We service plant rooms and yards, and we build our own field equipment.
We need a small tracked robot with an arm and gripper, to fetch and set down small things where we would rather not send a person.

1. One machine this year, for our own use. No series is planned.
2. It picks up 0.5 kg from the floor ahead of it and can hold that 1 m out from the arm's base.
3. It grips things up to 40 mm across, with 20 N at the gripping faces.
4. Folded, it fits a van shelf 800 mm long, 350 mm wide and 650 mm high. Two people lift it, so 27 kg at most.
5. It drives at 0.15 m/s or more on hard floors, turns on the spot and crosses 20 mm cable covers.
6. Parked on a 10 degree slope, it must not tip with the loaded arm stretched out.
7. If power fails, the arm stays up and the gripper stays shut.
8. Every arm movement ends safely even if the controller fails. One latching stop kills all motion.
9. It runs on 12 V. A job lasts 30 minutes, about 10 of them driving and 10 moving the arm.
10. It obeys key tones from our handset (104 x 46 x 18 mm, headset socket), which rides on the machine with its keys in reach, or a PC's nine-pin RS-232 port by cable.
11. Dry, dusty places, 0 to 35 °C. No rain.
12. Material and bought parts: about €1,500.
13. Our sheet-metal and machine workshop makes it: one fitter with ordinary hand tools. Its gear hobbing is limited to straight-fed cuts.

## Design

## What the metre of reach costs

The stretched arm sets most of the design. I allow 2.6 kg for the forearm with its gripper and 5 kg for the lower link with its drives. Stretched over the tail and taken as level, with the load at 1.15 m, the forearm's centre at 0.71 m and the link's at 0.25 m, the shoulder carries 5.6 + 18 + 12 = 36 N m. On a 10 degree slope the slewing axis sees 36 x sin 10 = 6.3 N m.

Turning on the spot is the worst case for the tracks. The weight rests on rollers 470 mm apart. At 25.5 kg and a friction of 0.7, the scrubbing moment is 0.7 x 250 N x 0.235 m = 41 N m. Over a 262 mm track that would take 157 N a side, but the chains slip on the floor at 0.7 x 250 / 2 = 88 N, or 3.4 N m at the sprocket's pitch radius of 38.6 mm. They therefore slide as well as roll in a turn. With load and grip even, the hull then turns at 0.2 / (0.131 + 0.235² / 0.131) = 0.36 rad/s, or 21°/s.

## Choosing the layout

| Question | Options | Choice |
|---|---|---|
| Ground contact | Four wheels need chains to drive both axles anyway. Toothed rubber belts 1.47 m round need special pulleys. Bare roller chain is cut to length. | Chain, 116 links a side |
| Reach | A rigid 1 m boom doesn't fit 800 mm. A telescope adds long guides and another drive. Two links fold. | Two links, folded into a Z |
| Lifting drive | One 60:1 worm gives 0.13 x 60 x 0.5 = 4 N m, at 300°/s. A planetary gearbox needs a brake to hold. | Two worm stages, 2,040:1 |
| Aiming | The tracks turn the hull at about 21°/s, sliding, too coarse for aiming. | Separate slew, 15°/s |
| Switching | Electronic bridges give speed control. Car relays are cheap and a fitter can swap them. | Twelve relays |

The post stands near the front rollers, so the gripper reaches the floor ahead of the tracks. The battery lies mid-hull. The upper front sprockets sit 119.5 mm up, so the chain climbs onto a cable cover; the side plates clear the ground by 26 mm.

## Keeping the tail down

Mass far out on the arm tips the machine. The lower tube is therefore 38 x 1.2 mm and the forearm 38 x 1 mm. The 80 N m cut-off torque stresses the lower tube to 80,000 / 1,237 mm³ = 65 MPa, so strength doesn't ask for more. The rear cross axle is solid steel, where its weight helps. Slew stops at ±36 degrees.

Behind that axle a steel bar of 60 x 20 x 160 mm, 1.5 kg, is screwed under the floor, 40 mm off the ground. Without it, and with a forearm 22 mm shorter, I estimate that the machine would tip at 11 degrees straight ahead at the shoulder's switch, 10.2 at its stop and 13 sideways. That is too close to 10.

With the loaded arm out, those 24.5 kg have their centre about 0.26 m up, so 11 degrees stand for 240 x 0.26 x tan 11 = 12 N m against tipping. The bar lies 0.515 m behind the front rollers and adds 1.5 x 9.81 x 0.515 = 7.6 N m; the forearm's last 22 mm take back under 1. That leaves 12 + 7.6 - 1 = 18.6 N m, against 240 x 0.26 + 14.7 x 0.05 = 63: 16 degrees. The same sum gives over 15 at the stop. Sideways the bar adds only 14.7 x 0.131 = 1.9 N m, which makes 14.

## Torque, axis by axis

I take 50% efficiency for one greased worm stage and 25% for two.

| Axis | Needs | Motor and gearing give |
|---|---|---|
| Track | 3.4 N m turning | 5 rated, 20 peak, 50 rpm |
| Slew | 6.3 N m | 0.4 x 60 x 0.5 = 12 N m; rated 10 |
| Shoulder | 36 N m | 0.13 x 2,040 x 0.25 = 66 N m; rated 40, cut off at 80 |
| Elbow | 3.2 + 5.3 = 8.5 N m | 0.05 x 2,040 x 0.25 = 25 N m; rated 15 |
| Gripper screw | 0.08 N m at 125 N pull | 0.15 N m |

At 40 N m the shoulder's worm is pushed along with 40 / 0.0428 = 935 N. A ball thrust bearing at each end takes that, and shim rings set the float to 0.05 mm. The slew's two 6003 bearings stand 105 mm apart and share the arm's moment as 36 / 0.105 = 343 N each.

The wheels of slew, shoulder and elbow are throated, to spread the flank load. The workshop can't hob that form, so they are bought. The two lightly loaded first-stage gears are hobbed straight in-house.

## A gripper that closes without stalling its motor

An M6 screw draws a rod, and the rod draws the fingers' cam pin through a spring. The spring is squeezed from 100 to 68 mm at 2.25 N/mm, so it starts at 72 N. Once the pads meet the work, the spring gives and the motor runs on to its limit switch. The screw then holds the squeeze without power.

## Making one of each

No tooling pays for itself at one machine. Flat shapes are cut by laser, and the arm's accurate seats are machined after welding, so distortion there doesn't matter.

| Pieces | Material | Process and what it asks |
|---|---|---|
| Side plates, bridge | S355, 2 and 3 mm | Laser; bridge folded; press nuts for the screws |
| Floor tray, rear panel | DC01, 1 mm | Laser, fold, weld |
| Guides, cross member, arm tubes, worm blocks, most brackets | S235 | Laser or saw, weld in a fixture, then bore or ream |
| Cheeks, shoulder lug | S355 | Laser, weld |
| Sprockets | C45, 3 mm | Laser; tooth tips relieved on the mill |
| Shafts, idler axles, pivot pins, worms | C45 | Turn; slew and second-stage worms get hardened flanks |
| Idler hubs, housings, drum, front cross axles | 6061-T6 | Turn or saw |
| Rear axle, tail weight | S235 bar | Saw, tap |
| Open gears, bushes | Phosphor bronze | Turn; gears hobbed |
| Battery and phone straps, side and bearing covers | 5052-H32 | Laser; straps folded |
| Fingers | S355 rod, S235 plate | Bend, laser, weld |
| Spring carriage; drive nut, finger spacers | Acetal; brass | Turn |

Bought parts include wiper-type track motors, a blower-type shoulder motor, chain, bearings, car relays, limit switches and a 12 V 7 Ah battery.

## Wires that cross moving joints

The harness leaves the hull through a cord grip, loops over the shoulder motor and is taped along the lower link. A 7 mm sleeve crosses the elbow between two clips, with 108 ±2 mm between their middles. I estimate its tightest bend at 26 mm radius, 3.7 diameters; more slack would tighten it.

Each limit switch lies in the coil circuit of the relay that drives toward it. It therefore stops that direction without the controller and leaves the way back free.

## Building and servicing

1. Weld the hull and screw the tail weight under its floor. Fit the foot bearing, then lower in the slewing unit, built up on its bridge.
2. Fit axles, sprockets, track motors and chains. The upper front axle slides in slots that take up more than a pair of links.
3. Fit battery, phone, board and relays.
4. Lock the post on its spindle with one M8 bolt, then add lower link and forearm.
5. Lay the harness. Set each switch to open 2 mm before its mechanical stop.

The relays sit outside the side plates, each on one screw.

## Check against the brief

| Need | Verdict |
|---|---|
| 1. One machine | Met: no piece needs dedicated forming tools |
| 2. 0.5 kg at 1 m; floor pick-up | Reach met over the tail: 1.12 m with shoulder and elbow at their switches. Not yet assured straight ahead: 0.980 + 0.022 = 1.002 m at the shoulder's switch, where a forearm 22 mm shorter would miss by 20 mm. Only 2 mm are to spare, and a degree at the shoulder costs 6, so its switch must not open early. That is under 0.2 mm at the switch, which must therefore be set by the measured reach, nearer its stop if need be. With a forearm 8 mm longer, the folded arm's pads would run into the floor before the shoulder's stop. Floor pick-up to be tested: the pad tips reach the floor 4 degrees before the shoulder's switch; with the shorter forearm they would only just touch it there |
| 3. 40 mm, 20 N | Opening met, 46 mm at the pads' narrow edge. Force about 20 N on the widest work, to be tested; if it falls short, the spring must be stiffer |
| 4. Size and mass | Size met: about 750 x 310 x 560 mm with the cable stowed. Mass to be weighed: the budget is 22.2 kg; the pieces add up to about 25.5, and with the guards to 25.5 + 1 = 26.5, only 0.5 under the limit, and the cut-outs, with any brake or larger battery, still come on top; whatever then exceeds 27 kg must be saved elsewhere |
| 5. Driving | Speed met: 50 rpm x 241 mm = 0.2 m/s. Turning on the spot to be tested: with the guards, at 26.5 kg, the chains slip at 3.4 x 26.5 / 25.5 = 3.5 N m, within the rated 5, but slipping makes the turn slower and less sure. Grip on covers to be tested |
| 6. 10 degree slope | To be tested: with the tail weight, estimated 16 degrees straight ahead at the shoulder's switch, over 15 at its stop, 14 sideways |
| 7. Holds without power | To be tested under vibration: first worms lead at 4.9 degrees, so friction should hold them, but at 50% efficiency only just. A joint that creeps needs a spring-set brake on its motor |
| 8. Safe ends, one stop | Ends to be tested on every axis. One is open: the pads meet the floor before the shoulder's switch opens, so with the controller failed they could be driven 24 mm too low and lift the front rollers by 24 x 470 / 820 = 14 mm. A contact at the gripper must cut the coils that drive it down. Stop met: the button drops the contactor and all relays |
| 9. 12 V, 30 minutes | 12 V met. With all four arm motors running at once a job takes 1.3 driving + 1.5 arm + 0.5 control = 3.3 Ah. At such currents a 7 Ah lead battery gives only about 4, and near 0 °C about a fifth less, 3.2, which falls short. So 30 minutes are to be tested in the cold, and unless the true currents prove lower, a larger battery must go in |
| 10. Handset or PC | PC met, by a nine-pin lead. The phone's strap leaves display and keys free, but the arm's harness runs just above them, so reaching the keys is to be tested |
| 11. Dry and dusty | To be tested: gears and chains run open and need cleaning and grease. The motors' heat at 35 °C is to be measured over a job. Sheet guards, 1 kg at most in all, must keep fingers out of the gears and drive chains |
| 12. €1,500 | Not costed: a priced parts list must come before any order. Chain, car relays, vehicle-type motors and welded tube serve it |
| 13. Own workshop | Met: only the throated wheels exceed its gear cutting, and they are bought |

The stability margin is thin. Stretched out on the level, the tail lifts at an estimated 0.28 g of braking, so the machine must be driven only with its arm folded. Switches at shoulder and elbow must cut the coils of the four track relays whenever either joint leaves its fold. Relays also mean full speed or none. There is no wrist, so the operator lines up the gripper with the tracks before unfolding, then with the arm alone.

The model that follows still lacks:

- Missed as yet, and holding up its release: the track cut-out, whose switches need places at both joints and wires to the hull; the guards, which must clear the moving links and the wires, and whose weight the tipping angles must then take in; the floor contact at the gripper.

design.py (build123d, millimetres) builds the pieces and their assembly, and ends with product, the parts list, where each made piece names the folder of its shop programs. Part 1 of 5:

FILE: design.py
"""Tracked mobile manipulator: an open hull on two roller chains, with a slewing two-link arm and a tong gripper."""

import math
from typing import NamedTuple

from build123d import *


def sin(degrees):
    return math.sin(math.radians(degrees))


def cos(degrees):
    return math.cos(math.radians(degrees))


def polar(radius, degrees):
    return (radius * cos(degrees), radius * sin(degrees))


class Turned(NamedTuple):
    """A round piece along Z from start: its steps outside and inside, each (diameter, the z at which it ends); 0 is solid."""

    start: float
    outside: list
    inside: list = []
    edge: float = 0.5  # lead-in chamfer on every outer corner

    @property
    def end(self):
        return self.outside[-1][1]


class Mesh(NamedTuple):
    """A single-start, right-hand worm and its wheel, 20 degree pressure angle. The pair is run in, and works in EP2 grease."""

    module: float
    teeth: int
    helix: float
    centres: float
    width: float  # of the wheel
    thread: float  # length of the worm's thread
    root_gap: float  # width of the worm's groove at its root
    backlash: float
    rim_d: float = 0  # over the edges of a throated wheel

    @property
    def wheel_r(self):
        return self.module * self.teeth / cos(self.helix) / 2

    @property
    def wheel_d(self):
        return round(2 * (self.wheel_r + self.module), 2)

    @property
    def worm_d(self):
        return round(2 * (self.centres - self.wheel_r + self.module), 2)

    @property
    def root_d(self):
        return round(self.worm_d - 4.5 * self.module, 2)

    @property
    def lead(self):
        return round(math.pi * self.module / cos(self.helix), 3)


CLEAR = {2: 2.4, 3: 3.4, 4: 4.5, 5: 5.5, 6: 6.6, 8: 9, 10: 10.5, 12: 12.5}  # clearance holes
RUN = 0.04  # play of a slip fit, off the shaft
BUSH_RUN = 0.06  # play of a journal; its bush closes by 0.03 when it is pressed in
PRESS = 0.03  # interference of a bush or dowel
PRESS_NUT_HOLE = 5.4  # for the self-clinching nuts M4 in the sheet of the hull
SEAT_GRIP = 0.01  # of a ball bearing's outer ring (M7)

# Tracks: bicycle chain 1/2 x 1/8 inch (ISO 9633) on coaster-hub sprockets
PITCH, ROLLER_D, CHAIN_PIN_D = 12.7, 7.75, 3.6
CHAIN_INNER, CHAIN_PLATE_T, CHAIN_PLATE_H, CHAIN_PIN_L = 3.4, 1.1, 10, 10.2
TEETH, TRACK_LINKS, SPROCKET_TIP_R = 19, 116, 41.6
SMALL_TEETH, DRIVE_LINKS, SMALL_TIP_R = 10, 40, 23.2
SPROCKET_T, SEAT_R, SEAT_ANGLE = 3, 4, 62
TOOTH_RELIEF, TOOTH_RELIEF_H = 0.8, 4  # each side of the tips leads the chain on: 0.06 of the pitch, as ISO 606 has it for cycle chains
PITCH_R = PITCH / 2 / sin(180 / TEETH)
TRACK_Y = 131
UPPER_X, UPPER_Z = 288, 119.5
LOWER_Z = PITCH_R + CHAIN_PLATE_H / 2
WHEELS = [(-UPPER_X, UPPER_Z), (-229, LOWER_Z), (241, LOWER_Z), (UPPER_X, UPPER_Z)]  # the last one is driven
TRACK_MOTOR_X = UPPER_X - (DRIVE_LINKS - SMALL_TEETH) / 2 * PITCH
HUB_D, LUGS, LUG_R, LUG_DEPTH = 35, 3, 3, 1.5
RING_GROOVE_D, RING_T, RING_D = 33.8, 1.5, 38  # snap ring SW 35
SQUARE = 9  # drives the small sprockets and the open gears
SQUARE_STUD = 11.5  # M8 beyond each square

# Hull
HULL_IN, SIDE_T = 93, 2
HULL_OUT = HULL_IN + SIDE_T
HULL_TOP, HULL_BOTTOM, HULL_REAR = 164, 60, 320
SIDE_OUTLINE = [(-270, HULL_TOP), (-318, 138), (-318, 100), (-266, 80), (-252, 26), (-205, 26), (-150, HULL_BOTTOM), (205, HULL_BOTTOM),
                (226, 26), (256, 26), (274, HULL_BOTTOM), (HULL_REAR, HULL_BOTTOM), (HULL_REAR, HULL_TOP)]
SIDE_CORNER_R = 8
TENSION_SLOT = (-16, 1)  # travel of the upper front axle; it takes up 26 mm of chain, more than a pair of links
MOTOR_SLOT = 3  # travel of a track motor, which tensions its drive chain
WIRE_HOLES, WIRE_HOLE_D = [(-150, 105), (220, 78)], 20
BAY_WINDOWS, BAY_WINDOW = [(-102, 105), (-15, 105)], (52, 54)  # behind the relays
SIDE_COVER, SIDE_COVER_T, SIDE_COVER_SCREWS = [(-224, 121), (-224, 67), (-169, 67), (-169, 89)], 1, [(-210, 104), (-194, 95)]
HATCH_AT, HATCH = (-199, 79), (34, 16)  # behind that cover, to look at the slew's stop
FLOOR_T, FLOOR_FRONT, FLOOR_REAR, FRONT_WALL_TOP = 1, -260, 319, 92
FLOOR_TOP = HULL_BOTTOM + FLOOR_T
FLOOR_WINDOWS = [(-5, 0, 70, 124), *[(x, y, length, 54) for x, length in ((-166, 42), (112, 90), (222, 90)) for y in (-50, 50)]]  # x, y, length, width
GUIDE_T, GUIDE_HALF, GUIDE_W, GUIDE_LIP, GUIDE_LIP_ANGLE = 1, 205, 43, 9, 30
GUIDE_TOP = UPPER_Z + PITCH_R - CHAIN_PLATE_H / 2 - 0.5
CROSS_X, CROSS_T, CROSS_W, CROSS_H = 62, 1.5, 28, 16
EARTH_BOLT = (78, -80)
TAIL_X, TAIL_WEIGHT, TAIL_SCREWS = 286, (60, 160, 20), [(0, -60), (0, 60)]  # a steel bar under the floor; without its 1.5 kg the stretched arm comes too near to tipping the hull
TETHER_D, CLIP_SCREW, CLIP_REACH, CLIP_W, CLIP_T = 5.5, (82, 10), 10, 10, 1  # a P-clip takes the tether's pull

# Idlers and drive shafts; z is measured outward from the side plate's outer face
BEARINGS = {"6001": (12, 28, 8, 17.1), "6003": (17, 35, 10, 22.8), "6802": (15, 24, 5, 17.9), "6901": (12, 24, 6, 15.8)}  # bore, outside, width, inner ring
THRUST_BEARINGS = {"F10-18M": (10, 18, 5.5), "F12-21M": (12, 21, 5)}  # bore, outside, height
AXLE_D, BEARING_D, BEARING_W = BEARINGS["6001"][:3]
BEARING_SEAT = BEARING_D - SEAT_GRIP
SPACER_L = 10
BEARING_SPAN = 2 * BEARING_W + SPACER_L
SPROCKET_Z = TRACK_Y - HULL_OUT - SPROCKET_T / 2
HUB_END = SPROCKET_Z + 6
RING_Z = SPROCKET_Z + SPROCKET_T + 0.1
COLLAR_L, COLLAR_D, COLLAR_FLATS = 9, 20, 17
AXLE_STUD = 19
CROSS_AXLE_D, CROSS_AXLE_WALL, CROSS_AXLE_THREAD = 20, 5, 21  # joins each pair of idler axles and takes their bending
REAR_AXLE_D = 22  # the rear one is steel bar, where its weight steadies the hull
DRUM_D, DRUM_WALL, CAP_RIM, DRUM_HALF = 54, 1, 3, HULL_IN - 0.2  # bonded on the front cross axle, whose ends stand proud of it
DRUM_CAP = Turned(0, [(DRUM_D + 3, CAP_RIM), (DRUM_D - 2 * DRUM_WALL - 0.3, 9)], [(CROSS_AXLE_D + 0.2, 4), (DRUM_D - 6, 9)])
SPACER = Turned(0, [(16, SPACER_L)], [(12.2, SPACER_L)], 0.3)
IDLER_AXLE = Turned(-AXLE_STUD, [(AXLE_D, 0), (COLLAR_D, COLLAR_L), (AXLE_D, COLLAR_L + BEARING_SPAN + 13)], edge=1)
IDLER_HUB = Turned(COLLAR_L, [(42, SPROCKET_Z), (HUB_D - 0.1, HUB_END)],
                   [(BEARING_SEAT, COLLAR_L + BEARING_W), (24, COLLAR_L + BEARING_W + SPACER_L), (BEARING_SEAT, HUB_END)])
HOUSING_PCD, HOUSING_FLANGE, HOUSING_PILOT = 47, 4, 33
DRIVE_BEARING_Z = 1
DRIVE_HOUSING = Turned(-SIDE_T, [(HOUSING_PILOT - 0.1, 0), (56, HOUSING_FLANGE), (36, DRIVE_BEARING_Z + BEARING_SPAN)],
                       [(BEARING_SEAT, DRIVE_BEARING_Z + BEARING_W), (24, DRIVE_BEARING_Z + BEARING_W + SPACER_L), (BEARING_SEAT, DRIVE_BEARING_Z + BEARING_SPAN)])
SMALL_SPROCKET_Z = DRIVE_BEARING_Z - SPACER_L - SPROCKET_T
DRIVE_SQUARE = (SMALL_SPROCKET_Z + 0.5, SMALL_SPROCKET_Z + SPROCKET_T + 0.5)
DRIVE_SHAFT = Turned(DRIVE_SQUARE[0] - SQUARE_STUD,
                     [(8, DRIVE_SQUARE[0]), (AXLE_D, DRIVE_BEARING_Z + BEARING_SPAN), (17, SPROCKET_Z - 4), (42, SPROCKET_Z), (HUB_D - 0.1, HUB_END)],
                     [(0, HUB_END - 3), (24, HUB_END)])
MOTOR_POSTS = [(-40, 14), (-27, -34), (34, -38)]  # about the track motor's output
CAN_SLANT, CAN_OFFSET, CAN_DEPTH, CAN_END = 32, 30, 43, 130

# Worm gearing, the same on every axis of the arm
FIRST = Mesh(module=1.25, teeth=60, helix=4.9, centres=45, width=15, thread=22, root_gap=1, backlash=0.1)
SECOND = Mesh(module=2.5, teeth=34, helix=6.4, centres=54, width=13, thread=26, root_gap=1.8, backlash=0.1, rim_d=92)  # throated: 255 MPa on the flanks at 40 N m
MOTOR_SHAFT_D, MOTOR_SHAFT_FLAT, MOTOR_FLAT_L = 8, 3.5, 6
NECK_D, NECK_END = 11, 19  # along a motor's worm, from the mesh
WORM_THREAD = [(NECK_D, -FIRST.thread / 2), (FIRST.worm_d, FIRST.thread / 2)]
HANGER_BORE, HANGER_SEAT, HANGER_SEAT_L = BEARINGS["6802"][:3]
# The ball bearing of the shoulder motor's worm takes its thrust both ways: the outer ring lies between a shoulder and a cover, the inner one between a collar and a ring
HANGER_Z, HANGER_T, HANGER_SHOULDER_D, HANGER_D = -35, 8, 21.5, 32
HANGER_COVER_T, HANGER_PCD, HANGER_TURN, HANGER_EAR = 3, 33, 55, 9
WORM_RING_GROOVE_D, WORM_RING_T, WORM_RING_D = 14.4, 1.3, 17.4  # snap ring SW 15
MOTOR_WORM = Turned(-47, [(HANGER_BORE + SEAT_GRIP, HANGER_Z + HANGER_SEAT_L), (18, -NECK_END), *WORM_THREAD], [(MOTOR_SHAFT_D, -28)])
TAILED_WORM = Turned(-35, [(16, -NECK_END), *WORM_THREAD, (10 - BUSH_RUN, 33)], [(MOTOR_SHAFT_D, -23)])
SET_SCREW_Z = {"Slew": -28, "Shoulder": -42, "Elbow": -28}
GEAR_WEB, GEAR_RECESS_D, GEAR_RECESS = 3, 66, 3
GEAR_WEB_TOP = FIRST.width / 2 - GEAR_RECESS
OPEN_GEAR = Turned(-FIRST.width / 2, [(FIRST.wheel_d, FIRST.width / 2)], [(GEAR_RECESS_D, GEAR_WEB_TOP - GEAR_WEB), (SQUARE, GEAR_WEB_TOP), (GEAR_RECESS_D, FIRST.width / 2)])
PIN_D, BUSH_D, BUSH_FLANGE = 12, 15, 1.5
BUSH = Turned(-7.5, [(BUSH_D + PRESS, 0), (19, BUSH_FLANGE)], [(PIN_D, BUSH_FLANGE)], 0.3)
SMALL_BUSH_D = 13
SMALL_BUSH = Turned(-6, [(SMALL_BUSH_D + PRESS, 0), (16, BUSH_FLANGE)], [(10, BUSH_FLANGE)], 0.3)

# Ends of travel: a switch opens 2 +-0.8 mm into the 5.2 mm of its lever's travel. It is slid in its slots until it opens 2 mm before the steel stop
STRIKER_D, STRIKER_L, SLEW_STRIKER_L = 3, 30, 24
STOP_PIN_D, STOP_PIN_L, STOP_R, STOP_PIN_Y = 8, 50, {"Shoulder": 30, "Elbow": 36}, {"Shoulder": -24, "Elbow": -29}
STOP_SLEEVE_D = 14
STOP_SLEEVE = Turned(-19.5, [(STOP_SLEEVE_D - RUN, 19.5)], [(STOP_PIN_D - PRESS, 19.5)])  # welded through both walls of post and forearm
SWITCH_OPENS, SWITCH_OVERTRAVEL, SWITCH_REACH = 2, 2, 13  # the striker meets the lever so far from the body's middle, clear of the body
SWITCH_PRESSED = SWITCH_OPENS + SWITCH_OVERTRAVEL
SWITCH_T, SWITCH_TOP, SWITCH_HOLE_Y = 6.4, -5.5, -12.5  # subminiature lever switch 20 x 10 x 6.4, from its lever's face
SWITCH_HOLES = [(-4.75, SWITCH_HOLE_Y), (4.75, SWITCH_HOLE_Y)]
LEVER_PIVOT, LEVER_SWING = (-7, SWITCH_TOP), 14
SWITCH_SLOT, SWITCH_SEAT, NUT_PLATE = (6, 4), (21, 13), (17, 6, 2)  # the screws slide 2 each way, and clamp the plate between switch and nut plate
SWITCH_POLES, SWITCH_SOCKET = (-1.25, 1.25), (SWITCH_TOP - 17, SWITCH_TOP - 13)  # y of the socket's mouth and floor

# Slewing unit
SLEW_X, SLEW_GEAR_Z, SLEW_RANGE, SLEW_STRIKER_R = -224, 140, 36, 29  # further round, the stretched arm would tip the hull on a 10 degree slope
SPINDLE_D, SLEW_BEARING_D, SLEW_BEARING_W = BEARINGS["6003"][:3]
SLEW_PILOT, SLEW_PCD, SLEW_FLANGE, SLEW_HOUSING_H = 38, 54, 5, 14
SLEW_HOUSING = Turned(-3, [(SLEW_PILOT - 0.1, 0), (64, SLEW_FLANGE), (44, SLEW_HOUSING_H)], [(31, SLEW_HOUSING_H - SLEW_BEARING_W), (SLEW_BEARING_D - SEAT_GRIP, SLEW_HOUSING_H)])
SLEW_SCREWS = [polar(SLEW_PCD / 2, angle) for angle in (60, 180, 300)]
FOOT_PILOT, FOOT_FLANGE, FOOT_SEAT, FOOT_NOTCH, FOOT_PIN = 42, 4, 12, 22.5, 27  # the lower bearing's housing, from the floor; its notches stop the spindle's cross pin
FOOT_HOUSING = Turned(-FLOOR_T, [(FOOT_PILOT - 0.1, 0), (64, FOOT_FLANGE), (44, 31)], [(SLEW_BEARING_D - SEAT_GRIP, FOOT_SEAT), (31, 31)])
FOOT_BEARING_Z = FLOOR_TOP + FOOT_SEAT - SLEW_BEARING_W
SLEW_PIN_Z, SLEW_PIN_D, SPINDLE_BODY = -14, 5, 20
SLEW_MESH = FIRST._replace(width=10, rim_d=79)  # throated: 175 MPa on the flanks at 10 N m
SLEW_GEAR = Turned(-21, [(28, -SLEW_MESH.width / 2), (SLEW_MESH.wheel_d, SLEW_MESH.width / 2)], [(SPINDLE_BODY, 0), (GEAR_RECESS_D, SLEW_MESH.width / 2)])
SLEW_WEB_HOLES, SLEW_WEB_HOLE_D, SLEW_WEB_PCD = 5, 13, 47
SPINDLE = Turned(FOOT_BEARING_Z + 0.3,
                 [(SPINDLE_D, FLOOR_TOP + FOOT_SEAT), (SPINDLE_BODY - RUN, HULL_TOP + SLEW_HOUSING_H - SLEW_BEARING_W), (SPINDLE_D, 218)], edge=0.6)
SPINDLE_THREAD, SPINDLE_FLAT, SPINDLE_FLAT_L = 16, 7, 10
END_WASHER = Turned(0, [(22, 3)], [(8.5, 3)], 0.3)
BRIDGE_T, BRIDGE_X, BRIDGE_DROP = 3, (-34, 9), 26  # x from the slew axis
BRIDGE_SCREWS, BRIDGE_SCREW_Z = (-25, 0), 146
CARRIER_W, CARRIER_H, CARRIER_L = 80, 40, 44  # a channel under the bridge; the worm runs in a ball bearing in each leg
CARRIER_BORE, CARRIER_SEAT, CARRIER_WALL = BEARINGS["6901"][:3]
CARRIER_AXIS, CARRIER_IN = HULL_TOP - BRIDGE_T - SLEW_GEAR_Z, CARRIER_W / 2 - CARRIER_WALL
CARRIER_SCREWS, CARRIER_PINS = [(x, y) for x in (-10, 14) for y in (-26, 26)], [(14, -14), (14, 14)]
SHIM_D, SHIM_T, WORM_FLOAT = 18, 1, 0.05
SLEW_SHIM_Z = CARRIER_IN - SHIM_T - WORM_FLOAT  # shim rings DIN 988 behind the far bearing take up the channel's width and set the worm's float
SLEW_WORM = Turned(-CARRIER_W / 2, [(CARRIER_BORE, -CARRIER_IN), (16, -NECK_END), *WORM_THREAD, (NECK_D, NECK_END), (16, SLEW_SHIM_Z), (CARRIER_BORE, CARRIER_W / 2)], TAILED_WORM.inside)
COVER_T, COVER_D, COVER_BORE, COVER_PCD, COVER_TURN = 3, 38, 19, 35, 25  # the covers take the worm's thrust; the motor's screws hold the near one
SLEW_MOTOR_GAP = CARRIER_W / 2 + COVER_T
KEY_HOLE_D = 6.5  # lets a straight key through to a motor's screw
WORM_HOLE_D = 18
CORD_GRIP_AT, CORD_GRIP_D, CORD_GRIP_LOBE = (-45, -23), 15, 26  # holds the arm's harness in the bridge
LOOM_D = 10

# Post
SOCKET_Z = HULL_TOP + SLEW_HOUSING_H
TUBE_D, TUBE_WALL, LINK_WALL, FOREARM_WALL = 38, 1.5, 1.2, 1  # post and nose; the links are thinner, so that the loaded arm stands on a 10 degree slope
TUBE_R = TUBE_D / 2
SOCKET_TOP, SET_BOLT_Z = 215, 206
POST_SOCKET = Turned(SOCKET_Z, [(22, SOCKET_Z + 2), (38, 196), (50, SOCKET_TOP), (TUBE_D - 2 * TUBE_WALL - 0.3, SOCKET_TOP + 5)], [(SPINDLE_D + 0.1, SOCKET_TOP + 5)])
SHOULDER_Z, TUBE_TAIL = 284, 16
TUBE_CAP_T = 1.2  # closes the top of the post and the tail of the forearm

# Shoulder and elbow. Joint axes: origin on the pivot, X toward the worm, Y toward the large cheek, the lower tube's middle at Y = 0
LINK_L, LINK_ANGLE, ELBOW_RISE, LINK_GAP = 504, 7, 32, 30
ELBOW_ANGLE = 23.5
SHOULDER_STOPS, ELBOW_STOPS = (3, 135), (20, 174)  # of the lower link above the rear, and between the links; at 127 the pads reach the floor
SHOULDER_RANGE, ELBOW_RANGE = [angle - LINK_ANGLE for angle in SHOULDER_STOPS], [angle - ELBOW_ANGLE for angle in ELBOW_STOPS]
MATE_Y = 2  # middle of the post or forearm
CHEEK_T, ELBOW_CHEEK_T, CHEEK_Y, WORM_Y = 4, 3, 52.5, 36.5
CHEEK_R, CHEEK_HOLE_D = 4, 10.1
SHOULDER_CHEEK = [(55, 49), (-25, 45), (-51, 11), (-53, -7), (-46, -51), (0, -51), (12, -41), (74, -41), (74, 22), (61, 30)]
ELBOW_CHEEK = [(67, 49), (-15, 49), (-46, 14), (-46, -15), (-24, -47), (67, -47)]


def ear(angle, way, radii):
    """The corners of a lug's edge that the stop pin meets, turning that way, at that angle."""
    return [tuple(Vector(polar(r, angle)) + Vector(polar(STOP_PIN_D / 2, angle + way * 90)))[:2] for r in radii]


LUG_CORNER_R, EAR, ELBOW_EAR = 3, (15, STOP_R["Shoulder"] + 7), (15, STOP_R["Elbow"] + 7)
SHOULDER_LUG = [(66, TUBE_R), (8, TUBE_R), (-13, 35), *ear(270 - SHOULDER_STOPS[1], -1, EAR[::-1]), (-17, 4), (-14, -11),
                *ear(270 - SHOULDER_STOPS[0], 1, EAR), (14, -37), (16, -TUBE_R), (66, -TUBE_R)]
ELBOW_LUG = [*ear(ELBOW_STOPS[0], -1, ELBOW_EAR[::-1]), (8, 15), (-10, 15), *ear(ELBOW_STOPS[1], 1, ELBOW_EAR), (-39, -18), (-10, -20), (14, -40), (62, -42), (62, -22), (42, -17)]
WEB_X, WEB_H, WEB_T = 70, 24, 8  # takes the shoulder's torque from the cheek into the tube
BLOCK_T, BLOCK_W, BLOCK_Y, BLOCK_Z = 10, 24, 22.5, (-31, 21)  # z: the faces that look at the worm
COPED_BLOCK_Y, COPE_R = 14.5, TUBE_R + 0.1  # the elbow's lower block is coped to the tube and welded all round
COPE_AT = (-WORM_Y, BLOCK_T - BLOCK_Z[0] - ELBOW_RISE)
END_PLAY = 0.2
WHEEL_Y, WHEEL_WEB, WHEEL_PCD, STRIKER_R = WORM_Y - SECOND.width / 2, 5.5, 33, 29
PIVOT_D, PIVOT_BUSH_D, PIVOT_HUB_D, HUB_FLANGE_T = 14, 17, 22, 6.5
PIVOT_BUSH = Turned(-10, [(PIVOT_BUSH_D + PRESS, 0), (20, BUSH_FLANGE)], [(PIVOT_D, BUSH_FLANGE)], 0.3)
WHEEL_PIN_D, WHEEL_PINS = 5, [polar(WHEEL_PCD / 2, angle) for angle in (90, 270)]  # they carry the wheel's torque
PIVOT_HUB = Turned(-TUBE_R + END_PLAY + BUSH_FLANGE,
                   [(PIVOT_HUB_D - RUN, WHEEL_Y - HUB_FLANGE_T), (44, WHEEL_Y), (PIVOT_HUB_D - RUN, CHEEK_Y - END_PLAY - BUSH_FLANGE)], [(PIVOT_BUSH_D, CHEEK_Y - END_PLAY - BUSH_FLANGE)])
WORM_WHEEL = Turned(0, [(SECOND.wheel_d, SECOND.width)], [(PIVOT_HUB_D, WHEEL_WEB), (68, SECOND.width)])
WHEEL_HOLES, WHEEL_HOLE_D, WHEEL_HOLE_PCD = 6, 10, 56  # lighten the web
# A ball thrust bearing lies at each end of the worm, in a recess that is faced after welding, square to the bore; shim rings in steps of 0.05 set the float
WORM_THRUST_D, WORM_THRUST_H = THRUST_BEARINGS["F12-21M"][1:]
RECESS_D, RECESS = WORM_THRUST_D + 0.2, 1.5
THRUST_Z = (BLOCK_Z[0] - RECESS, BLOCK_Z[1] + RECESS)
JOINT_WORM_END = THRUST_Z[1] - WORM_THRUST_H - WORM_FLOAT
JOINT_WORM = Turned(THRUST_Z[0] + WORM_THRUST_H + SHIM_T, [(18, -18.5), (16, -SECOND.thread / 2), (SECOND.worm_d, SECOND.thread / 2), (16, JOINT_WORM_END)], [(PIN_D, JOINT_WORM_END)], 0.3)
WORM_PIN_Z, WORM_PIN_D = -22, 3
GEAR_Z = {"Shoulder": -52, "Elbow": -80}
STRIKER_ANGLE, STRIKER_SLOT_W = 18 * 360 / SECOND.teeth, 5  # under a tooth of the shoulder's wheel; it reaches through a slot to the switches behind the cheek
PIVOT_HEAD, PIVOT_HEAD_H, PIVOT_FLATS = -TUBE_R - CHEEK_T - 0.3, 4, 16  # the head keeps the lug on the pin and is held while the nut is tightened to 20 N m
PIVOT_PIN = Turned(PIVOT_HEAD - PIVOT_HEAD_H, [(19, PIVOT_HEAD), (PIVOT_D - BUSH_RUN, CHEEK_Y), (10, 100)], edge=0.3)
PIVOT_WASHER = Turned(0, [(37, 4)], [(CLEAR[10], 4)], 0.8)
SHOULDER_SKEW, SHOULDER_MOTOR_GAP, SHOULDER_MOTOR_PCD = 42, 78, 44
BRACKET_T, BRACKET_W, BRACKET_FOOT, BRACKET_DROP = 3, 64, 55, 63
HANGER_TAB = (10, 20)  # from the worm toward its gear; it stands in a slot of the bracket's foot
ELBOW_MOTOR_GAP, ELBOW_MOTOR_PCD, PLATE_T = 65, 30, 3
MOTOR_FLOAT = 1  # round the screws of a motor, which lines itself up with its worm's bearing
ELBOW_MOTOR_AT = (FIRST.centres - WORM_Y, ELBOW_RISE + GEAR_Z["Elbow"])  # across and below the lower tube

# Forearm. Axes: origin on the elbow pivot, X toward the tip, Y to the left, Z up
FOREARM_L, NOSE_END = 462, 532  # reaches 1.002 m straight ahead; 8 mm more, and the folded arm's pads would meet the floor before the shoulder's stop
SLEEVE = Turned(427, [(46, 492)], [(TUBE_D + 0.2, 492)])
SLEEVE_SCREWS = [(440, 0), (440, 110), (440, 180), (481, 0), (481, 240)]  # x, and degrees from the top toward the left
SLEEVE_HOLE_D, SLEEVE_SINK_D, SLEEVE_SCREW_L = 3, 4.2, 5  # each screw's tip seats in a countersink and presses the tube into the sleeve, its head still clear
SIDE_SLOT, SIDE_HOLES = (231, 267, 10), [(371, 12), (295, 5)]
SLEEVE_SCREW_R = TUBE_R + SLEEVE_SCREW_L - (SLEEVE_SINK_D - 4) / 2 - 0.48  # under the head; the tip has a chamfer of 0.48
HOOK_X, ROD_SLOT_W, ROD_LEAN, EYE_LEAN = 417, 7, 70, 40  # degrees from the top: where the pull rod enters the tube, and where it meets the tab
RAIL_X, RAIL_W, RAIL_T = (209, 352), 12, 3
RAIL_TOP = TUBE_R + RAIL_T
STRAP_X, STRAP_W, STRAP_T, STRAP_LEG = 336, 28, 1.5, 13
CRADLE, CRADLE_T = [(84, -4), (134, -4), (123, 26), (84, 26)], 1.5
# The gripper's wires cross the elbow in a sleeve, over the pin's head on the side away from the gearing, between a P-clip on the lug and one on the forearm
ELBOW_SLEEVE_D, LUG_POST_AT, FOREARM_POST_X, POST_SPIGOT_D = 7, (15, -28), 76, 6
FOREARM_CLIP_TURN = 5  # the clip aims the sleeve toward the pivot, so that it bends alike at both stops
CLIP_POST, POST_THREAD = Turned(-1, [(POST_SPIGOT_D - 0.1, 0), (9, 16)], edge=0.3), 8
SCREW_Z, GRIP_MOTOR_Z, GRIP_MOTOR_X = 41, 48, RAIL_X[0] - PLATE_T
GRIP_MOTOR_SCREWS = [(-11, 55), (11, 55)]
SCREW_BLOCK = Turned(236, [(28, 270)], edge=1)
SCREW_BLOCK_Z = RAIL_TOP + SCREW_BLOCK.outside[0][0] / 2
SPINDLE_NOSE = SCREW_BLOCK.end + BUSH_FLANGE + END_PLAY
SCREW_THRUST = SCREW_BLOCK.start - BUSH_FLANGE - THRUST_BEARINGS["F10-18M"][2]  # a ball thrust bearing takes the pull
SCREW_SPINDLE = Turned(212, [(16, SCREW_THRUST), (10 - BUSH_RUN, SPINDLE_NOSE)], [(MOTOR_SHAFT_D, 224.5)])
SCREW_SPINDLE_SET, SCREW_ENGAGED, LEAD_SCREW_L = 218, 12, 90
TAB_X, TAB_T, TAB_BOSS_R, TAB_WING, TAB_PLAY = 318, 3, 9, 15.5, 0.5
DRIVE_NUT = Turned(-7, [(9.9, TAB_T), (14, TAB_T + 3)], [(6, TAB_T + 3)])

# Tongs. Axes: origin on the finger pin, X toward the pads, Z along the pin; a finger is drawn shut
FINGER_X, TONGS_ROLL, FINGER_DROOP = 519, 13, 11
FINGER_OPEN, FINGER_WIDEST = 6.5, 12  # at the stop; the switch opens with the pads 50 apart
GRIP_NEWTONS = 20  # at the pads, on the widest work; the grip spring gives 38 on the thinnest
FINGER_PIN_D, FINGER_HOLE_D, ROOT_T, ROOT_R, ROOT_GAP = 6, 8, 4, 8, 0.1
CAM_PIN_D, CAM_SHUT, STROKE = 5, -49, 23
ROD_D, ROD_BEND_R, PAD_L, PAD_H, PAD_T, PAD_X = 7, 14, 35, 19, 2, 131
PAD_TOE, FACING_T = 6, 1.5  # the pads meet at their tips, and are parallel 31 apart
PAD_FACE = Pos(PAD_X, PAD_L / 2 * sin(PAD_TOE)) * Rot(0, 0, -PAD_TOE)
ROD_PATH = [(14, 6), (88, 32), *[tuple((PAD_FACE * Pos(x, FACING_T + PAD_T + ROD_D / 2)).position)[:2] for x in (-14, 9)]]
CAM_OPEN = polar(CAM_SHUT + STROKE, -FINGER_WIDEST)  # the slot's other end
CAM_SLOPE = CAM_OPEN[1] / (CAM_OPEN[0] - CAM_SHUT)
CAM_X = CAM_SLOPE * CAM_SHUT / (CAM_SLOPE * cos(FINGER_OPEN) + sin(FINGER_OPEN))  # the cam pin with the jaws as drawn
GRIP_RANGE = (round(CAM_SHUT - CAM_X, 2), round(CAM_SHUT + STROKE - CAM_X, 2))
GRIP_SQUEEZE = 0.5  # the spring gives so much on empty jaws before the switch opens
GRIP_STOPS = (GRIP_RANGE[0] - GRIP_SQUEEZE - SWITCH_OVERTRAVEL, GRIP_RANGE[1])
PLUG_D, CARRIAGE_D = [TUBE_D - 2 * wall - 0.5 for wall in (TUBE_WALL, FOREARM_WALL)]
PLUG = Turned(-62, [(16, -42), (22, -8), (PLUG_D, 8)], edge=1)  # from the cam pin; its collar slides in the nose, and the carriage guides its screw
PLUG_SLOT_W, PLUG_SLOT_END, PLUG_THREAD = 2 * (ROOT_T + ROOT_GAP) + 0.4, -32, 14
FINGER_SPACER = Turned(0.1, [(FINGER_HOLE_D + PRESS, ROOT_T), (10, 16.5)], [(FINGER_PIN_D + 0.1, 16.5)], 0.3)  # pressed into the root as its bearing
# The pull rod draws a carriage, and that draws the plug through a spring on a shoulder screw. When the pads meet the work the spring gives, with
# 72 to 125 N, and the motor runs on to its switch
DRAW_D, DRAW_L, DRAW_THREAD, DRAW_HEAD = 8, 100, 11, (13, 5.5)  # ISO 7379
SPRING_WIRE, SPRING_D, SPRING_COILS, SPRING_FREE, SPRING_L = 1.6, 13, 20, 100, 68
CARRIAGE = Turned(SPRING_L - DRAW_L, [(CARRIAGE_D, 0)], [(DRAW_D + 0.3, 0)], 1)  # from the plug's tail
PLUG_TAIL = FINGER_X + CAM_X + PLUG.start
PULL_D, PULL_CRANK, PULL_BEND_R, PULL_THREAD = 6, 36, 12, 20
PULL_PATH = [(HOOK_X, 5, 0), (HOOK_X, 30, 0), *[(TAB_X + x, *polar(PULL_CRANK, ROD_LEAN - EYE_LEAN)) for x in (19, -9)]]  # its hook stands a little proud, for a bend of two diameters
ROD_SLOT = (HOOK_X + GRIP_STOPS[0] - PULL_D / 2, HOOK_X + GRIP_STOPS[1] + PULL_D / 2, ROD_SLOT_W)  # its ends are the gripper's stops
PULL_EYE = (PULL_CRANK * sin(EYE_LEAN), PULL_CRANK * cos(EYE_LEAN))
GRIP_SWITCH_X, GRIP_SWITCH_Y = (TAB_X + GRIP_STOPS[0] + SWITCH_PRESSED, TAB_X + TAB_T + GRIP_STOPS[1] - SWITCH_PRESSED), -13 - SWITCH_REACH

# Electrics
RELAY_BODY, RELAY_TAB = (28, 30, 28), 21
RELAYS = [*[(x, z, 0) for x in (-80, 7, 94) for z in (120.5, 88.5)], (163, 92, 180)]  # x, z, turned by
FAR_RELAYS, CONTACTOR = 5, 6  # the far bay, and the contactor's place in it
BAYS = {-1: RELAYS, 1: [*RELAYS[:FAR_RELAYS], RELAYS[CONTACTOR]]}
BLADES = {"30": (0, 23), "85": (10, 23), "86": (-10, 23), "87": (5.5, 13), "87a": (-5.5, 13)}  # 6.3 x 0.8 (DIN 46244), laid out in two rows
POWER_BLADES = {"30": (6.5, 13), "85": (10, 23), "86": (-10, 23), "87": (-6.5, 13)}  # of the contactor; 30 and 87 are 9.5 wide
SLEEVE_L = 27
BATTERY_X, BATTERY = -5, (94, 151, 65)
PHONE_X, PHONE = -118, (46, 104, 18)
PHONE_ACROSS = (PHONE[1], PHONE[0], PHONE[2])  # its strap lies between display and keys, so it is worked and charged in place
HAT_T, HAT_FOOT, HAT_PLAY, FOAM_T, FOAM_SQUEEZED = 1.5, 14, 1.25, {"Battery": 6, "Phone": 5}, 4  # straps over battery and phone
BATTERY_STRAP_W, PHONE_STRAP_W = 92, 20
END_TAB_W, END_TAB_DROP = 44, 22  # the battery's stops, fore and aft
MAIN_FUSE_AT, MAIN_FUSE, MAIN_FUSE_SCREWS = (-98, 66), (44, 18, 18), [(-12, 15), (12, 15)]  # on the floor, next to the battery's plus tab
BOARD_X, BOARD, BOARD_T, BOARD_R = -10, (110, 150), 1.6, 3
BOARD_HOLES = [(-33, -60), (-33, 60), (43, -46), (43, 60)]
STANDOFF_L, STANDOFF_D = 18, 4.2
BOARD_Z = FLOOR_TOP + BATTERY[2] + FOAM_SQUEEZED + STANDOFF_L
SERIAL_AT, SERIAL_H = (27, -62), 6.3  # DE-9, on the board
JACKS, JACK_D, JACK_PITCH, JACK_POST_H, JACK_SEAT, JACK_L = [(-12.5, 0), (12.5, 0)], 2.845, 0.635, 4.8, 13, 12  # its screws, 4-40 UNC, 25 apart
HEADER_X, HEADER_PITCH = -49, 2.5  # JST XH, along the board's front edge
HEADERS = {"phone": (-60, 2), "left coils": (-39, 8), "limits": (-10, 12), "right coils": (42, 6)}  # y of the middle, pins
SUPPLY_AT, SUPPLY_PITCH, SUPPLY_PEGS = (-46, 21), 5.7, [(3.2, -8), (3.2, 8)]  # Molex Mega-Fit, 23 A
SUPPLY_PINS = {"plus": (-1, 1), "elbow": (-1, -1), "shoulder": (1, 1), "minus": (1, -1)}
PANEL_X, PANEL_HALF, PANEL_H = 297.5, 66, 88  # the rear panel is recessed, so that the stop button ends 12 inside the chains
STOP_Z, STOP_D, FUSE_D = 108, 22, 15
FUSE_ROWS = {80: ("elbow", "shoulder", "left track", "right track"), 136: ("charging", "control", "gripper", "slew")}  # z, and from left to right
FUSES = {name: (y, z) for z, names in FUSE_ROWS.items() for name, y in zip(names, (-51, -17, 17, 51))}
FUSE_HOLDERS = {"Motor fuse holder": (6.3, ("left track", "right track", "shoulder")), "Branch fuse holder": (3, ("elbow", "control", "charging")),
                "Small fuse holder": (1.25, ("slew", "gripper"))}  # amperes, circuits


# ---------------------------------------------------------------- sketches that several pieces share


def contour(steps, start, edge, way=1):
    """The corners (r, z) of a stepped outside (way 1) or bore (way -1), with each corner that stands out chamfered."""
    points = []
    for k, (d, end) in enumerate(steps):
        r, begin = d / 2, steps[k - 1][1] if k else start
        rises = [way * (r - steps[j][0] / 2) if 0 <= j < len(steps) else r for j in (k - 1, k + 1)]
        first, last = (min(edge, rise / 2) if d and rise > 0.3 else 0 for rise in rises)
        points += [(r - way * first, begin), (r, begin + first)] if first else [(r, begin)]
        points += [(r, end - last), (r - way * last, end)] if last else [(r, end)]
    return points


def inside_contour(piece):
    """The bore's corners; a blind bore ends in the drill's point."""
    points = contour(piece.inside, piece.start, min(piece.edge, 0.5), -1) if piece.inside else [(0, piece.start)]
    if piece.inside and piece.inside[-1][1] < piece.end:
        d, end = piece.inside[-1]
        points[-2:] = [(d / 2, end), (0, end + 0.3 * d)]
    return points if points[-1][1] == piece.end else [*points, (0, piece.end)]


def half_section(piece):
    bore = inside_contour(piece)
    while len(bore) > 2 and bore[0][0] == bore[1][0] == 0 and bore[2][0] == 0:
        del bore[1]
    with BuildSketch(Plane.XZ) as section:
        Polygon(*contour(piece.outside, piece.start, piece.edge), *bore[::-1], align=None)
    return section.sketch


def rounded(points, radius, plane=Plane.XY):
    with BuildSketch(plane) as shape:
        with BuildLine():
            FilletPolyline(*points, radius=radius, close=True)
        make_face()
    return shape.sketch


def folded(points, thickness, radius, plane=Plane.XY):
    """The section of a bent sheet along its middle line; radius is the inner one."""
    with BuildSketch(plane) as shape:
        with BuildLine():
            FilletPolyline(*points, radius=radius + thickness / 2)
            middle = wire()
        add(Face(ribbon(middle, thickness)))
    return shape.sketch


def ribbon(middle, width):
    sides = [[], []]
    for edge in middle.order_edges():
        for side, way in zip(sides, (1, -1)):
            a, b, c = (edge @ t + (edge % t).cross(Vector(0, 0, way * width / 2)) for t in (0, 0.5, 1))
            side.append(Edge.make_line(a, c) if edge.geom_type == GeomType.LINE else Edge.make_three_point_arc(a, b, c))
    ends = [Edge.make_line(sides[0][k] @ t, sides[1][k] @ t) for k, t in ((0, 0), (-1, 1))]
    return Wire([*sides[0], *sides[1], *ends])


def toothed(teeth, half_tooth):
    """A wheel's outline from half of one pitch: runs of two or three polar points (a line or an arc), from 0 to half the pitch angle."""
    step = 360 / teeth
    first, *flank, last = half_tooth
    with BuildSketch() as shape:
        with BuildLine():
            for k in range(teeth):
                mirrored = [[(r, step - a) for r, a in run] for run in flank]
                across = [[(first[-1][0], -first[-1][1]), *first], [*last, (last[0][0], step - last[0][1])]]
                for run in (*across, *flank, *mirrored):
                    points = [polar(r, a + k * step) for r, a in run]
                    Line(*points) if len(points) == 2 else ThreePointArc(*points)
        make_face()
    return shape.sketch


def sprocket_outline(teeth, tip_r):
    """Roller seats, the first on +X, with straight flanks up to the tips."""
    pitch_r = PITCH / 2 / sin(180 / teeth)
    x, y = pitch_r - SEAT_R * cos(SEAT_ANGLE), SEAT_R * sin(SEAT_ANGLE)
    along = x * sin(SEAT_ANGLE) + y * cos(SEAT_ANGLE)
    flank = math.sqrt(along**2 + tip_r**2 - x * x - y * y) - along
    seat, tip = ((math.hypot(u, v), math.degrees(math.atan2(v, u))) for u, v in ((x, y), (x + flank * sin(SEAT_ANGLE), y + flank * cos(SEAT_ANGLE))))
    return toothed(teeth, [[(pitch_r - SEAT_R, 0), seat], [seat, tip], [tip, (tip_r, 180 / teeth)]])


def gear_sections(mesh, middle=0):
    """Both faces of a helical involute wheel; at mid-width a tooth lies on +X."""
    pressure = math.atan(math.tan(math.radians(20)) / cos(mesh.helix))
    base, root, tip = mesh.wheel_r * math.cos(pressure), mesh.wheel_r - 1.25 * mesh.module, mesh.wheel_d / 2
    involute = lambda a: math.tan(a) - a
    half = lambda r: math.degrees(math.pi / 2 / mesh.teeth - mesh.backlash / 2 / mesh.wheel_r + involute(pressure) - involute(math.acos(min(base / r, 1))))
    foot = max(base, root)
    runs = [[(tip, 0), (tip, half(tip))], [(r, half(r)) for r in (tip, mesh.wheel_r, foot)]]
    runs += [[(foot, half(foot)), (root, half(foot))]] if foot > root else []
    outline = toothed(mesh.teeth, [*runs, [(root, half(foot)), (root, 180 / mesh.teeth)]])
    twist = math.degrees(mesh.width / 2 * math.tan(math.radians(mesh.helix)) / mesh.wheel_r)
    return [Pos(0, 0, middle + way * mesh.width / 2) * Rot(0, 0, way * twist) * outline for way in (-1, 1)]


def throated_sections(mesh, middle=0):
    """Both faces and the middle of a wheel whose flanks wrap round the worm; at mid-width a tooth lies on +X."""
    worm_r, rise, slope, step = mesh.centres - mesh.wheel_r, mesh.lead / 2 / math.pi, math.tan(math.radians(20)), 360 / mesh.teeth
    involute = lambda a: math.tan(a) - a

    def flank(z, way):
        """From root to rim: the involute that rolls on the worm's section at z."""
        reach, root = math.hypot(worm_r, z), mesh.centres - math.sqrt((worm_r + 1.25 * mesh.module) ** 2 - z * z)
        pressure = math.atan(slope * worm_r / reach - way * rise * z / reach**2)
        half, lean = mesh.lead / 4 + (reach - worm_r) * slope - mesh.backlash / 2, rise * math.atan(z / worm_r)
        turn = lambda r: (lean + way * half) / mesh.wheel_r + way * (involute(pressure) - involute(math.acos(min(mesh.wheel_r * math.cos(pressure) / r, 1))))
        return [(r, math.degrees(turn(r))) for r in (root + (mesh.rim_d / 2 - root) * k / 4 for k in range(5))]

    sections = []
    for z in (-mesh.width / 2, 0, mesh.width / 2):
        behind, ahead = flank(z, -1), flank(z, 1)
        with BuildSketch(Plane.XY.offset(middle + z)) as section:
            with BuildLine():
                for k in range(mesh.teeth):
                    rising, falling, following = ([polar(r, a + j * step) for r, a in side] for side, j in ((behind, k), (ahead, k), (behind, k + 1)))
                    Spline(*rising)
                    RadiusArc(rising[-1], falling[-1], -mesh.rim_d / 2)
                    Spline(*falling[::-1])
                    Line(falling[0], following[0])
            make_face()
        sections.append(section.sketch)
    return sections


def throat(mesh, middle=0):
    with BuildSketch(Plane.XZ) as section:
        with Locations((mesh.centres, middle)):
            Circle(mesh.centres - mesh.wheel_d / 2)
    return section.sketch


def tooth_reliefs(tip_r):
    """What comes off both sides of a sprocket's tips."""
    with BuildSketch(Plane.XZ) as section:
        for face, way in ((0, 1), (SPROCKET_T, -1)):
            corners = [(tip_r - TOOTH_RELIEF_H, face), (tip_r + TOOTH_RELIEF_H / 2, face), (tip_r + TOOTH_RELIEF_H / 2, face + way * 1.5 * TOOTH_RELIEF)]
            Polygon(*corners[::way], align=None)
    return section.sketch


def bore_section(piece):
    """The room inside a turned piece, for wheels whose outside is their teeth."""
    with BuildSketch(Plane.XZ) as section:
        Polygon((0, piece.start), *inside_contour(piece), (0, piece.end), align=None)
    return section.sketch

def worm_grooves(mesh):
    """The turns of a worm's groove; at z = 0 it looks along +X."""
    depth = (mesh.worm_d - mesh.root_d) / 2 + 0.3
    root, mouth = mesh.root_gap / 2, mesh.root_gap / 2 + depth * math.tan(math.radians(20))
    with BuildPart() as turn:
        with BuildLine():
            Helix(mesh.lead, mesh.lead, mesh.root_d / 2)
        with BuildSketch(Plane.XZ):
            with Locations((mesh.root_d / 2, 0)):
                Polygon((0, -root), (depth, -mouth), (depth, mouth), (0, root), align=None)
        sweep(is_frenet=True)
    count = math.ceil((mesh.thread / 2 + mouth) / mesh.lead - 0.5)
    return [Pos(0, 0, (k - 0.5) * mesh.lead) * Rot(0, 0, 180) * turn.part for k in range(-count, count + 1)]


def circle_of(count, diameter, first=0):
    return [polar(diameter / 2, first + k * 360 / count) for k in range(count)]


def holes(diameter, points, plane=Plane.XY):
    with BuildSketch(plane) as shape:
        with Locations(*points):
            Circle(diameter / 2)
    return shape.sketch


def flats(across, sides, z):
    """What is milled away to leave two or four flats."""
    with BuildSketch(Plane.XY.offset(z)) as shape:
        Rectangle(40, 30)
        Rectangle(across, across if sides == 4 else 30, mode=Mode.SUBTRACT)
    return shape.sketch


OVER = Rot(0, 180, 0)  # turns a switch over, so that its lever points the other way


def switch_place(radius, angle, way, striker_d=STRIKER_D, outward=1):
    """A limit switch whose lever the striker has pressed when this, turning that way, comes to its stop at the angle. Its body lies outside the striker's path, or inside."""
    return Rot(0, 0, angle) * Pos(radius + outward * SWITCH_REACH, way * (striker_d / 2 - SWITCH_PRESSED)) * Rot(0, 0, 180 * (way > 0)) * (Location() if way == outward else OVER)


def switch_slots(places):
    with BuildSketch() as slots:
        for at in places:
            for x, y in SWITCH_HOLES:
                middle, end = (tuple((at * Pos(x, y + along)).position)[:2] for along in (0, (SWITCH_SLOT[0] - SWITCH_SLOT[1]) / 2))
                SlotCenterPoint(middle, end, SWITCH_SLOT[1])
    return slots.sketch


def switch_seats(places, toward_tip=0):
    """The plate that lies under each switch, drawn out so far toward its lever's tip."""
    with BuildSketch() as seats:
        for at in places:
            along = Plane(at).x_dir
            with Locations((at * Pos(toward_tip / 2, SWITCH_HOLE_Y)).position):
                RectangleRounded(SWITCH_SEAT[0] + toward_tip, SWITCH_SEAT[1], 2, rotation=math.degrees(math.atan2(along.Y, along.X)))
    return seats.sketch


SLEW_SWITCHES = [switch_place(SLEW_STRIKER_R, 180 + way * SLEW_RANGE, way) for way in (-1, 1)]
SHOULDER_SWITCHES = [switch_place(STRIKER_R, STRIKER_ANGLE - end, way) for end, way in zip(SHOULDER_RANGE, (1, -1))]
ELBOW_SWITCHES = [switch_place(STOP_R["Elbow"], angle, way, STOP_PIN_D, -1) for angle, way in zip(ELBOW_STOPS, (-1, 1))]
GRIP_SWITCHES = [Pos(x, GRIP_SWITCH_Y) * turn for x, turn in zip(GRIP_SWITCH_X, (Rot(0, 0, -90) * OVER, Rot(0, 0, 90)))]


def chain_pins(centres, teeth, links, at):
    """The pins of a chain round equal sprockets, anticlockwise, the first one so many pitches on; and the angle of a roller seat on each sprocket."""
    radius, pins, seats = PITCH / 2 / sin(180 / teeth), [], []
    runs = list(zip(centres, centres[1:] + centres[:1]))
    normals = [math.degrees(math.atan2(b[1] - a[1], b[0] - a[0])) - 90 for a, b in runs]
    pitch = sum(math.dist(a, b) for a, b in runs) / (links - teeth)
    for k, (a, b) in enumerate(runs):
        wrap = (normals[k] - normals[k - 1]) % 360 * teeth / 360
        seats.append(normals[k - 1] + at * 360 / teeth)
        while at < wrap:
            pins.append(Vector(a) + Vector(polar(radius, normals[k - 1] + at * 360 / teeth)))
            at += 1
        at -= wrap
        while at * pitch < math.dist(a, b):
            pins.append(Vector(a) + Vector(polar(radius, normals[k])) + Vector(polar(at * pitch, normals[k] + 90)))
            at += 1
        at -= math.dist(a, b) / pitch
    return pins, seats


TRACK_PINS, TRACK_SEATS = chain_pins(WHEELS, TEETH, TRACK_LINKS, 0.4)
DRIVE_PINS, _ = chain_pins([(TRACK_MOTOR_X, UPPER_Z), WHEELS[-1]], SMALL_TEETH, DRIVE_LINKS, (TRACK_SEATS[-1] + 90) * SMALL_TEETH / 360 % 1)


# ---------------------------------------------------------------- hull


def side_nuts(relays):
    """Where the press nuts for the relays, the drive housing and the side cover lie."""
    return [*[(x + RELAY_TAB * cos(turn), z) for x, z, turn in relays], *[(UPPER_X + x, UPPER_Z + z) for x, z in circle_of(3, HOUSING_PCD)], *SIDE_COVER_SCREWS]


def make_side_plate():
    slotted, front, rear, driven = WHEELS
    with BuildPart() as plate:
        with BuildSketch():
            add(rounded(SIDE_OUTLINE, SIDE_CORNER_R))
            with Locations((slotted[0] + sum(TENSION_SLOT) / 2, UPPER_Z)):
                SlotCenterToCenter(TENSION_SLOT[1] - TENSION_SLOT[0], CLEAR[12], mode=Mode.SUBTRACT)
            with Locations(*[(TRACK_MOTOR_X + x, UPPER_Z + z) for x, z in MOTOR_POSTS]):
                SlotCenterToCenter(MOTOR_SLOT, CLEAR[6], mode=Mode.SUBTRACT)
            with Locations(*BAY_WINDOWS):
                RectangleRounded(*BAY_WINDOW, 6, mode=Mode.SUBTRACT)
            with Locations(HATCH_AT):
                SlotOverall(*HATCH, mode=Mode.SUBTRACT)
            add(holes(CLEAR[12], [front, rear]), mode=Mode.SUBTRACT)
            add(holes(HOUSING_PILOT, [driven]), mode=Mode.SUBTRACT)
            add(holes(CLEAR[4], [(SLEW_X + x, BRIDGE_SCREW_Z) for x in BRIDGE_SCREWS]), mode=Mode.SUBTRACT)
            add(holes(WIRE_HOLE_D, WIRE_HOLES), mode=Mode.SUBTRACT)
            add(holes(PRESS_NUT_HOLE, side_nuts(RELAYS)), mode=Mode.SUBTRACT)
        extrude(amount=SIDE_T)
    return plate.part


def make_side_cover():
    with BuildPart() as cover:
        extrude(rounded(SIDE_COVER, 3), amount=SIDE_COVER_T, dir=(0, 0, 1))
        with Locations(*SIDE_COVER_SCREWS):
            Hole(CLEAR[4] / 2)
    return cover.part


def hat_screws(held, width):
    """The holes in the feet of a strap."""
    reach = held[1] / 2 + HAT_PLAY + HAT_FOOT - 5
    return [(x, y) for x in ((-width / 2 + 12, width / 2 - 12) if width > 40 else (0,)) for y in (-reach, reach)]


FLOOR_LINE = [(FLOOR_FRONT, FRONT_WALL_TOP), (FLOOR_FRONT, HULL_BOTTOM + FLOOR_T / 2), (FLOOR_REAR, HULL_BOTTOM + FLOOR_T / 2)]
FOOT_SCREWS = circle_of(4, SLEW_PCD, 45)
FLOOR_NUTS = [*[(SLEW_X + x, y) for x, y in FOOT_SCREWS], *[(BATTERY_X + x, y) for x, y in hat_screws(BATTERY, BATTERY_STRAP_W)],
              *[(PHONE_X + y, x) for x, y in hat_screws(PHONE_ACROSS, PHONE_STRAP_W)], *[(MAIN_FUSE_AT[0] + x, MAIN_FUSE_AT[1] + y) for x, y in MAIN_FUSE_SCREWS]]


def floor_openings():
    with BuildSketch() as openings:
        for x, y, length, width in FLOOR_WINDOWS:
            with Locations((x, y)):
                RectangleRounded(length, width, 10)
        add(holes(FOOT_PILOT, [(SLEW_X, 0)]))
    return openings.sketch


def make_floor_tray():
    with BuildPart() as tray:
        extrude(folded(FLOOR_LINE, FLOOR_T, FLOOR_T, Plane.XZ), amount=HULL_IN, both=True)
        extrude(floor_openings(), amount=FLOOR_TOP, mode=Mode.SUBTRACT)
        extrude(holes(PRESS_NUT_HOLE, FLOOR_NUTS), amount=FLOOR_TOP, mode=Mode.SUBTRACT)
        extrude(holes(CLEAR[6], [(TAIL_X + x, y) for x, y in TAIL_SCREWS]), amount=FLOOR_TOP, mode=Mode.SUBTRACT)
    return tray.part


# The rear panel: origin in the middle of the recess, X down, Z to the rear
PANEL_DEPTH, PANEL_Z = FLOOR_REAR - 1 - PANEL_X, FLOOR_TOP + PANEL_H / 2
PANEL_LINE = [(-HULL_IN, PANEL_DEPTH), (-PANEL_HALF, PANEL_DEPTH), (-PANEL_HALF, 0), (PANEL_HALF, 0), (PANEL_HALF, PANEL_DEPTH), (HULL_IN, PANEL_DEPTH)]


def panel_holes():
    with BuildSketch() as openings:
        add(holes(STOP_D + 0.3, [(PANEL_Z - STOP_Z, 0)]))
        add(holes(FUSE_D + 0.3, [(PANEL_Z - z, y) for y, z in FUSES.values()]))
    return openings.sketch


def make_rear_panel():
    with BuildPart() as panel:
        extrude(folded(PANEL_LINE, FLOOR_T, FLOOR_T, Plane.YZ), amount=PANEL_H / 2, both=True)
        extrude(panel_holes(), amount=FLOOR_T, both=True, mode=Mode.SUBTRACT)
    return panel.part


GUIDE_DIP = polar(GUIDE_LIP, -GUIDE_LIP_ANGLE)
GUIDE_LINE = [(-GUIDE_HALF - GUIDE_DIP[0], GUIDE_DIP[1]), (-GUIDE_HALF, 0), (GUIDE_HALF, 0), (GUIDE_HALF + GUIDE_DIP[0], GUIDE_DIP[1])]


def make_chain_guide():
    with BuildPart() as guide:
        extrude(folded(GUIDE_LINE, GUIDE_T, GUIDE_T, Plane.XZ), amount=GUIDE_W / 2, both=True)
    return guide.part


CROSS_LINE = [(CROSS_X + CROSS_T / 2, HULL_TOP - CROSS_H), (CROSS_X + CROSS_T / 2, HULL_TOP - CROSS_T / 2), (CROSS_X + CROSS_W, HULL_TOP - CROSS_T / 2)]


def make_cross_member():
    with BuildPart() as member:
        extrude(folded(CROSS_LINE, CROSS_T, CROSS_T, Plane.XZ), amount=HULL_IN, both=True)
        extrude(holes(CLEAR[6], [EARTH_BOLT], Plane.XY.offset(HULL_TOP)), amount=-CROSS_T, mode=Mode.SUBTRACT)
        extrude(holes(PRESS_NUT_HOLE, [CLIP_SCREW], Plane.XY.offset(HULL_TOP)), amount=-CROSS_T, mode=Mode.SUBTRACT)
    return member.part


def make_tail_weight():
    """Its top at z = 0."""
    with BuildPart() as weight:
        with BuildSketch():
            Rectangle(*TAIL_WEIGHT[:2])
            add(holes(6, TAIL_SCREWS), mode=Mode.SUBTRACT)
        extrude(amount=-TAIL_WEIGHT[2])
    return weight.part


def tube(diameter, wall, plane=Plane.XY):
    with BuildSketch(plane) as ring:
        Circle(diameter / 2)
        Circle(diameter / 2 - wall, mode=Mode.SUBTRACT)
    return ring.sketch


def make_front_drum():
    with BuildPart() as drum:
        extrude(tube(DRUM_D, DRUM_WALL), amount=DRUM_HALF - CAP_RIM, both=True)
    return drum.part


def plain_turned(piece):
    with BuildPart() as part:
        revolve(half_section(piece), Axis.Z)
    return part.part


def make_drum_cap():
    return plain_turned(DRUM_CAP)


def hat_line(held):
    """The middle line of a strap over battery or phone, in y and z from the floor."""
    side, top = held[1] / 2 + HAT_PLAY + HAT_T / 2, held[2] + FOAM_SQUEEZED + HAT_T / 2
    half = [(side, top), (side, HAT_T / 2), (side - HAT_T / 2 + HAT_FOOT, HAT_T / 2)]
    return [*[(-y, z) for y, z in half[::-1]], *half]


STANDOFFS = [(BOARD_X - BATTERY_X + x, y) for x, y in BOARD_HOLES]
END_TAB_X, STRAP_TOP = BATTERY[0] / 2 + HAT_PLAY + HAT_T / 2, BATTERY[2] + FOAM_SQUEEZED + HAT_T / 2
END_TAB_LINE = [(-END_TAB_X, STRAP_TOP - END_TAB_DROP), (-END_TAB_X, STRAP_TOP), (END_TAB_X, STRAP_TOP), (END_TAB_X, STRAP_TOP - END_TAB_DROP)]


def make_battery_strap():
    with BuildPart() as strap:
        extrude(folded(hat_line(BATTERY), HAT_T, HAT_T, Plane.YZ), amount=BATTERY_STRAP_W / 2, both=True)
        extrude(folded(END_TAB_LINE, HAT_T, HAT_T, Plane.XZ), amount=END_TAB_W / 2, both=True)
        with Locations(*hat_screws(BATTERY, BATTERY_STRAP_W)):
            Hole(CLEAR[4] / 2)
        with Locations(*STANDOFFS):
            Hole(STANDOFF_D / 2)
    return strap.part


def make_phone_strap():
    with BuildPart() as strap:
        extrude(folded(hat_line(PHONE_ACROSS), HAT_T, HAT_T, Plane.YZ), amount=PHONE_STRAP_W / 2, both=True)
        with Locations(*hat_screws(PHONE_ACROSS, PHONE_STRAP_W)):
            Hole(CLEAR[4] / 2)
    return strap.part


def make_control_board():
    with BuildPart() as board:
        with BuildSketch():
            RectangleRounded(*BOARD, BOARD_R)
            add(holes(3.2, [*BOARD_HOLES, *[(SERIAL_AT[0] + x, SERIAL_AT[1] + y) for x, y in JACKS]]), mode=Mode.SUBTRACT)
            add(holes(3, [(SUPPLY_AT[0] + x, SUPPLY_AT[1] + y) for x, y in SUPPLY_PEGS]), mode=Mode.SUBTRACT)
        extrude(amount=BOARD_T)
    return board.part


# ---------------------------------------------------------------- running gear

LUG_CENTRES = circle_of(LUGS, HUB_D + 2 * (LUG_R - LUG_DEPTH))


def sprocket_blank():
    with BuildSketch() as blank:
        add(sprocket_outline(TEETH, SPROCKET_TIP_R))
        Circle(HUB_D / 2 + 0.05, mode=Mode.SUBTRACT)
        add(holes(2 * LUG_R - 0.3, LUG_CENTRES))
    return blank.sketch


def small_sprocket_blank():
    with BuildSketch() as blank:
        add(sprocket_outline(SMALL_TEETH, SMALL_TIP_R))
        Rectangle(SQUARE + 0.1, SQUARE + 0.1, mode=Mode.SUBTRACT)
    return blank.sketch


def make_sprocket():
    with BuildPart() as sprocket:
        extrude(sprocket_blank(), amount=SPROCKET_T)
        revolve(tooth_reliefs(SPROCKET_TIP_R), Axis.Z, mode=Mode.SUBTRACT)
    return sprocket.part


def make_small_sprocket():
    with BuildPart() as sprocket:
        extrude(small_sprocket_blank(), amount=SPROCKET_T)
        revolve(tooth_reliefs(SMALL_TIP_R), Axis.Z, mode=Mode.SUBTRACT)
    return sprocket.part
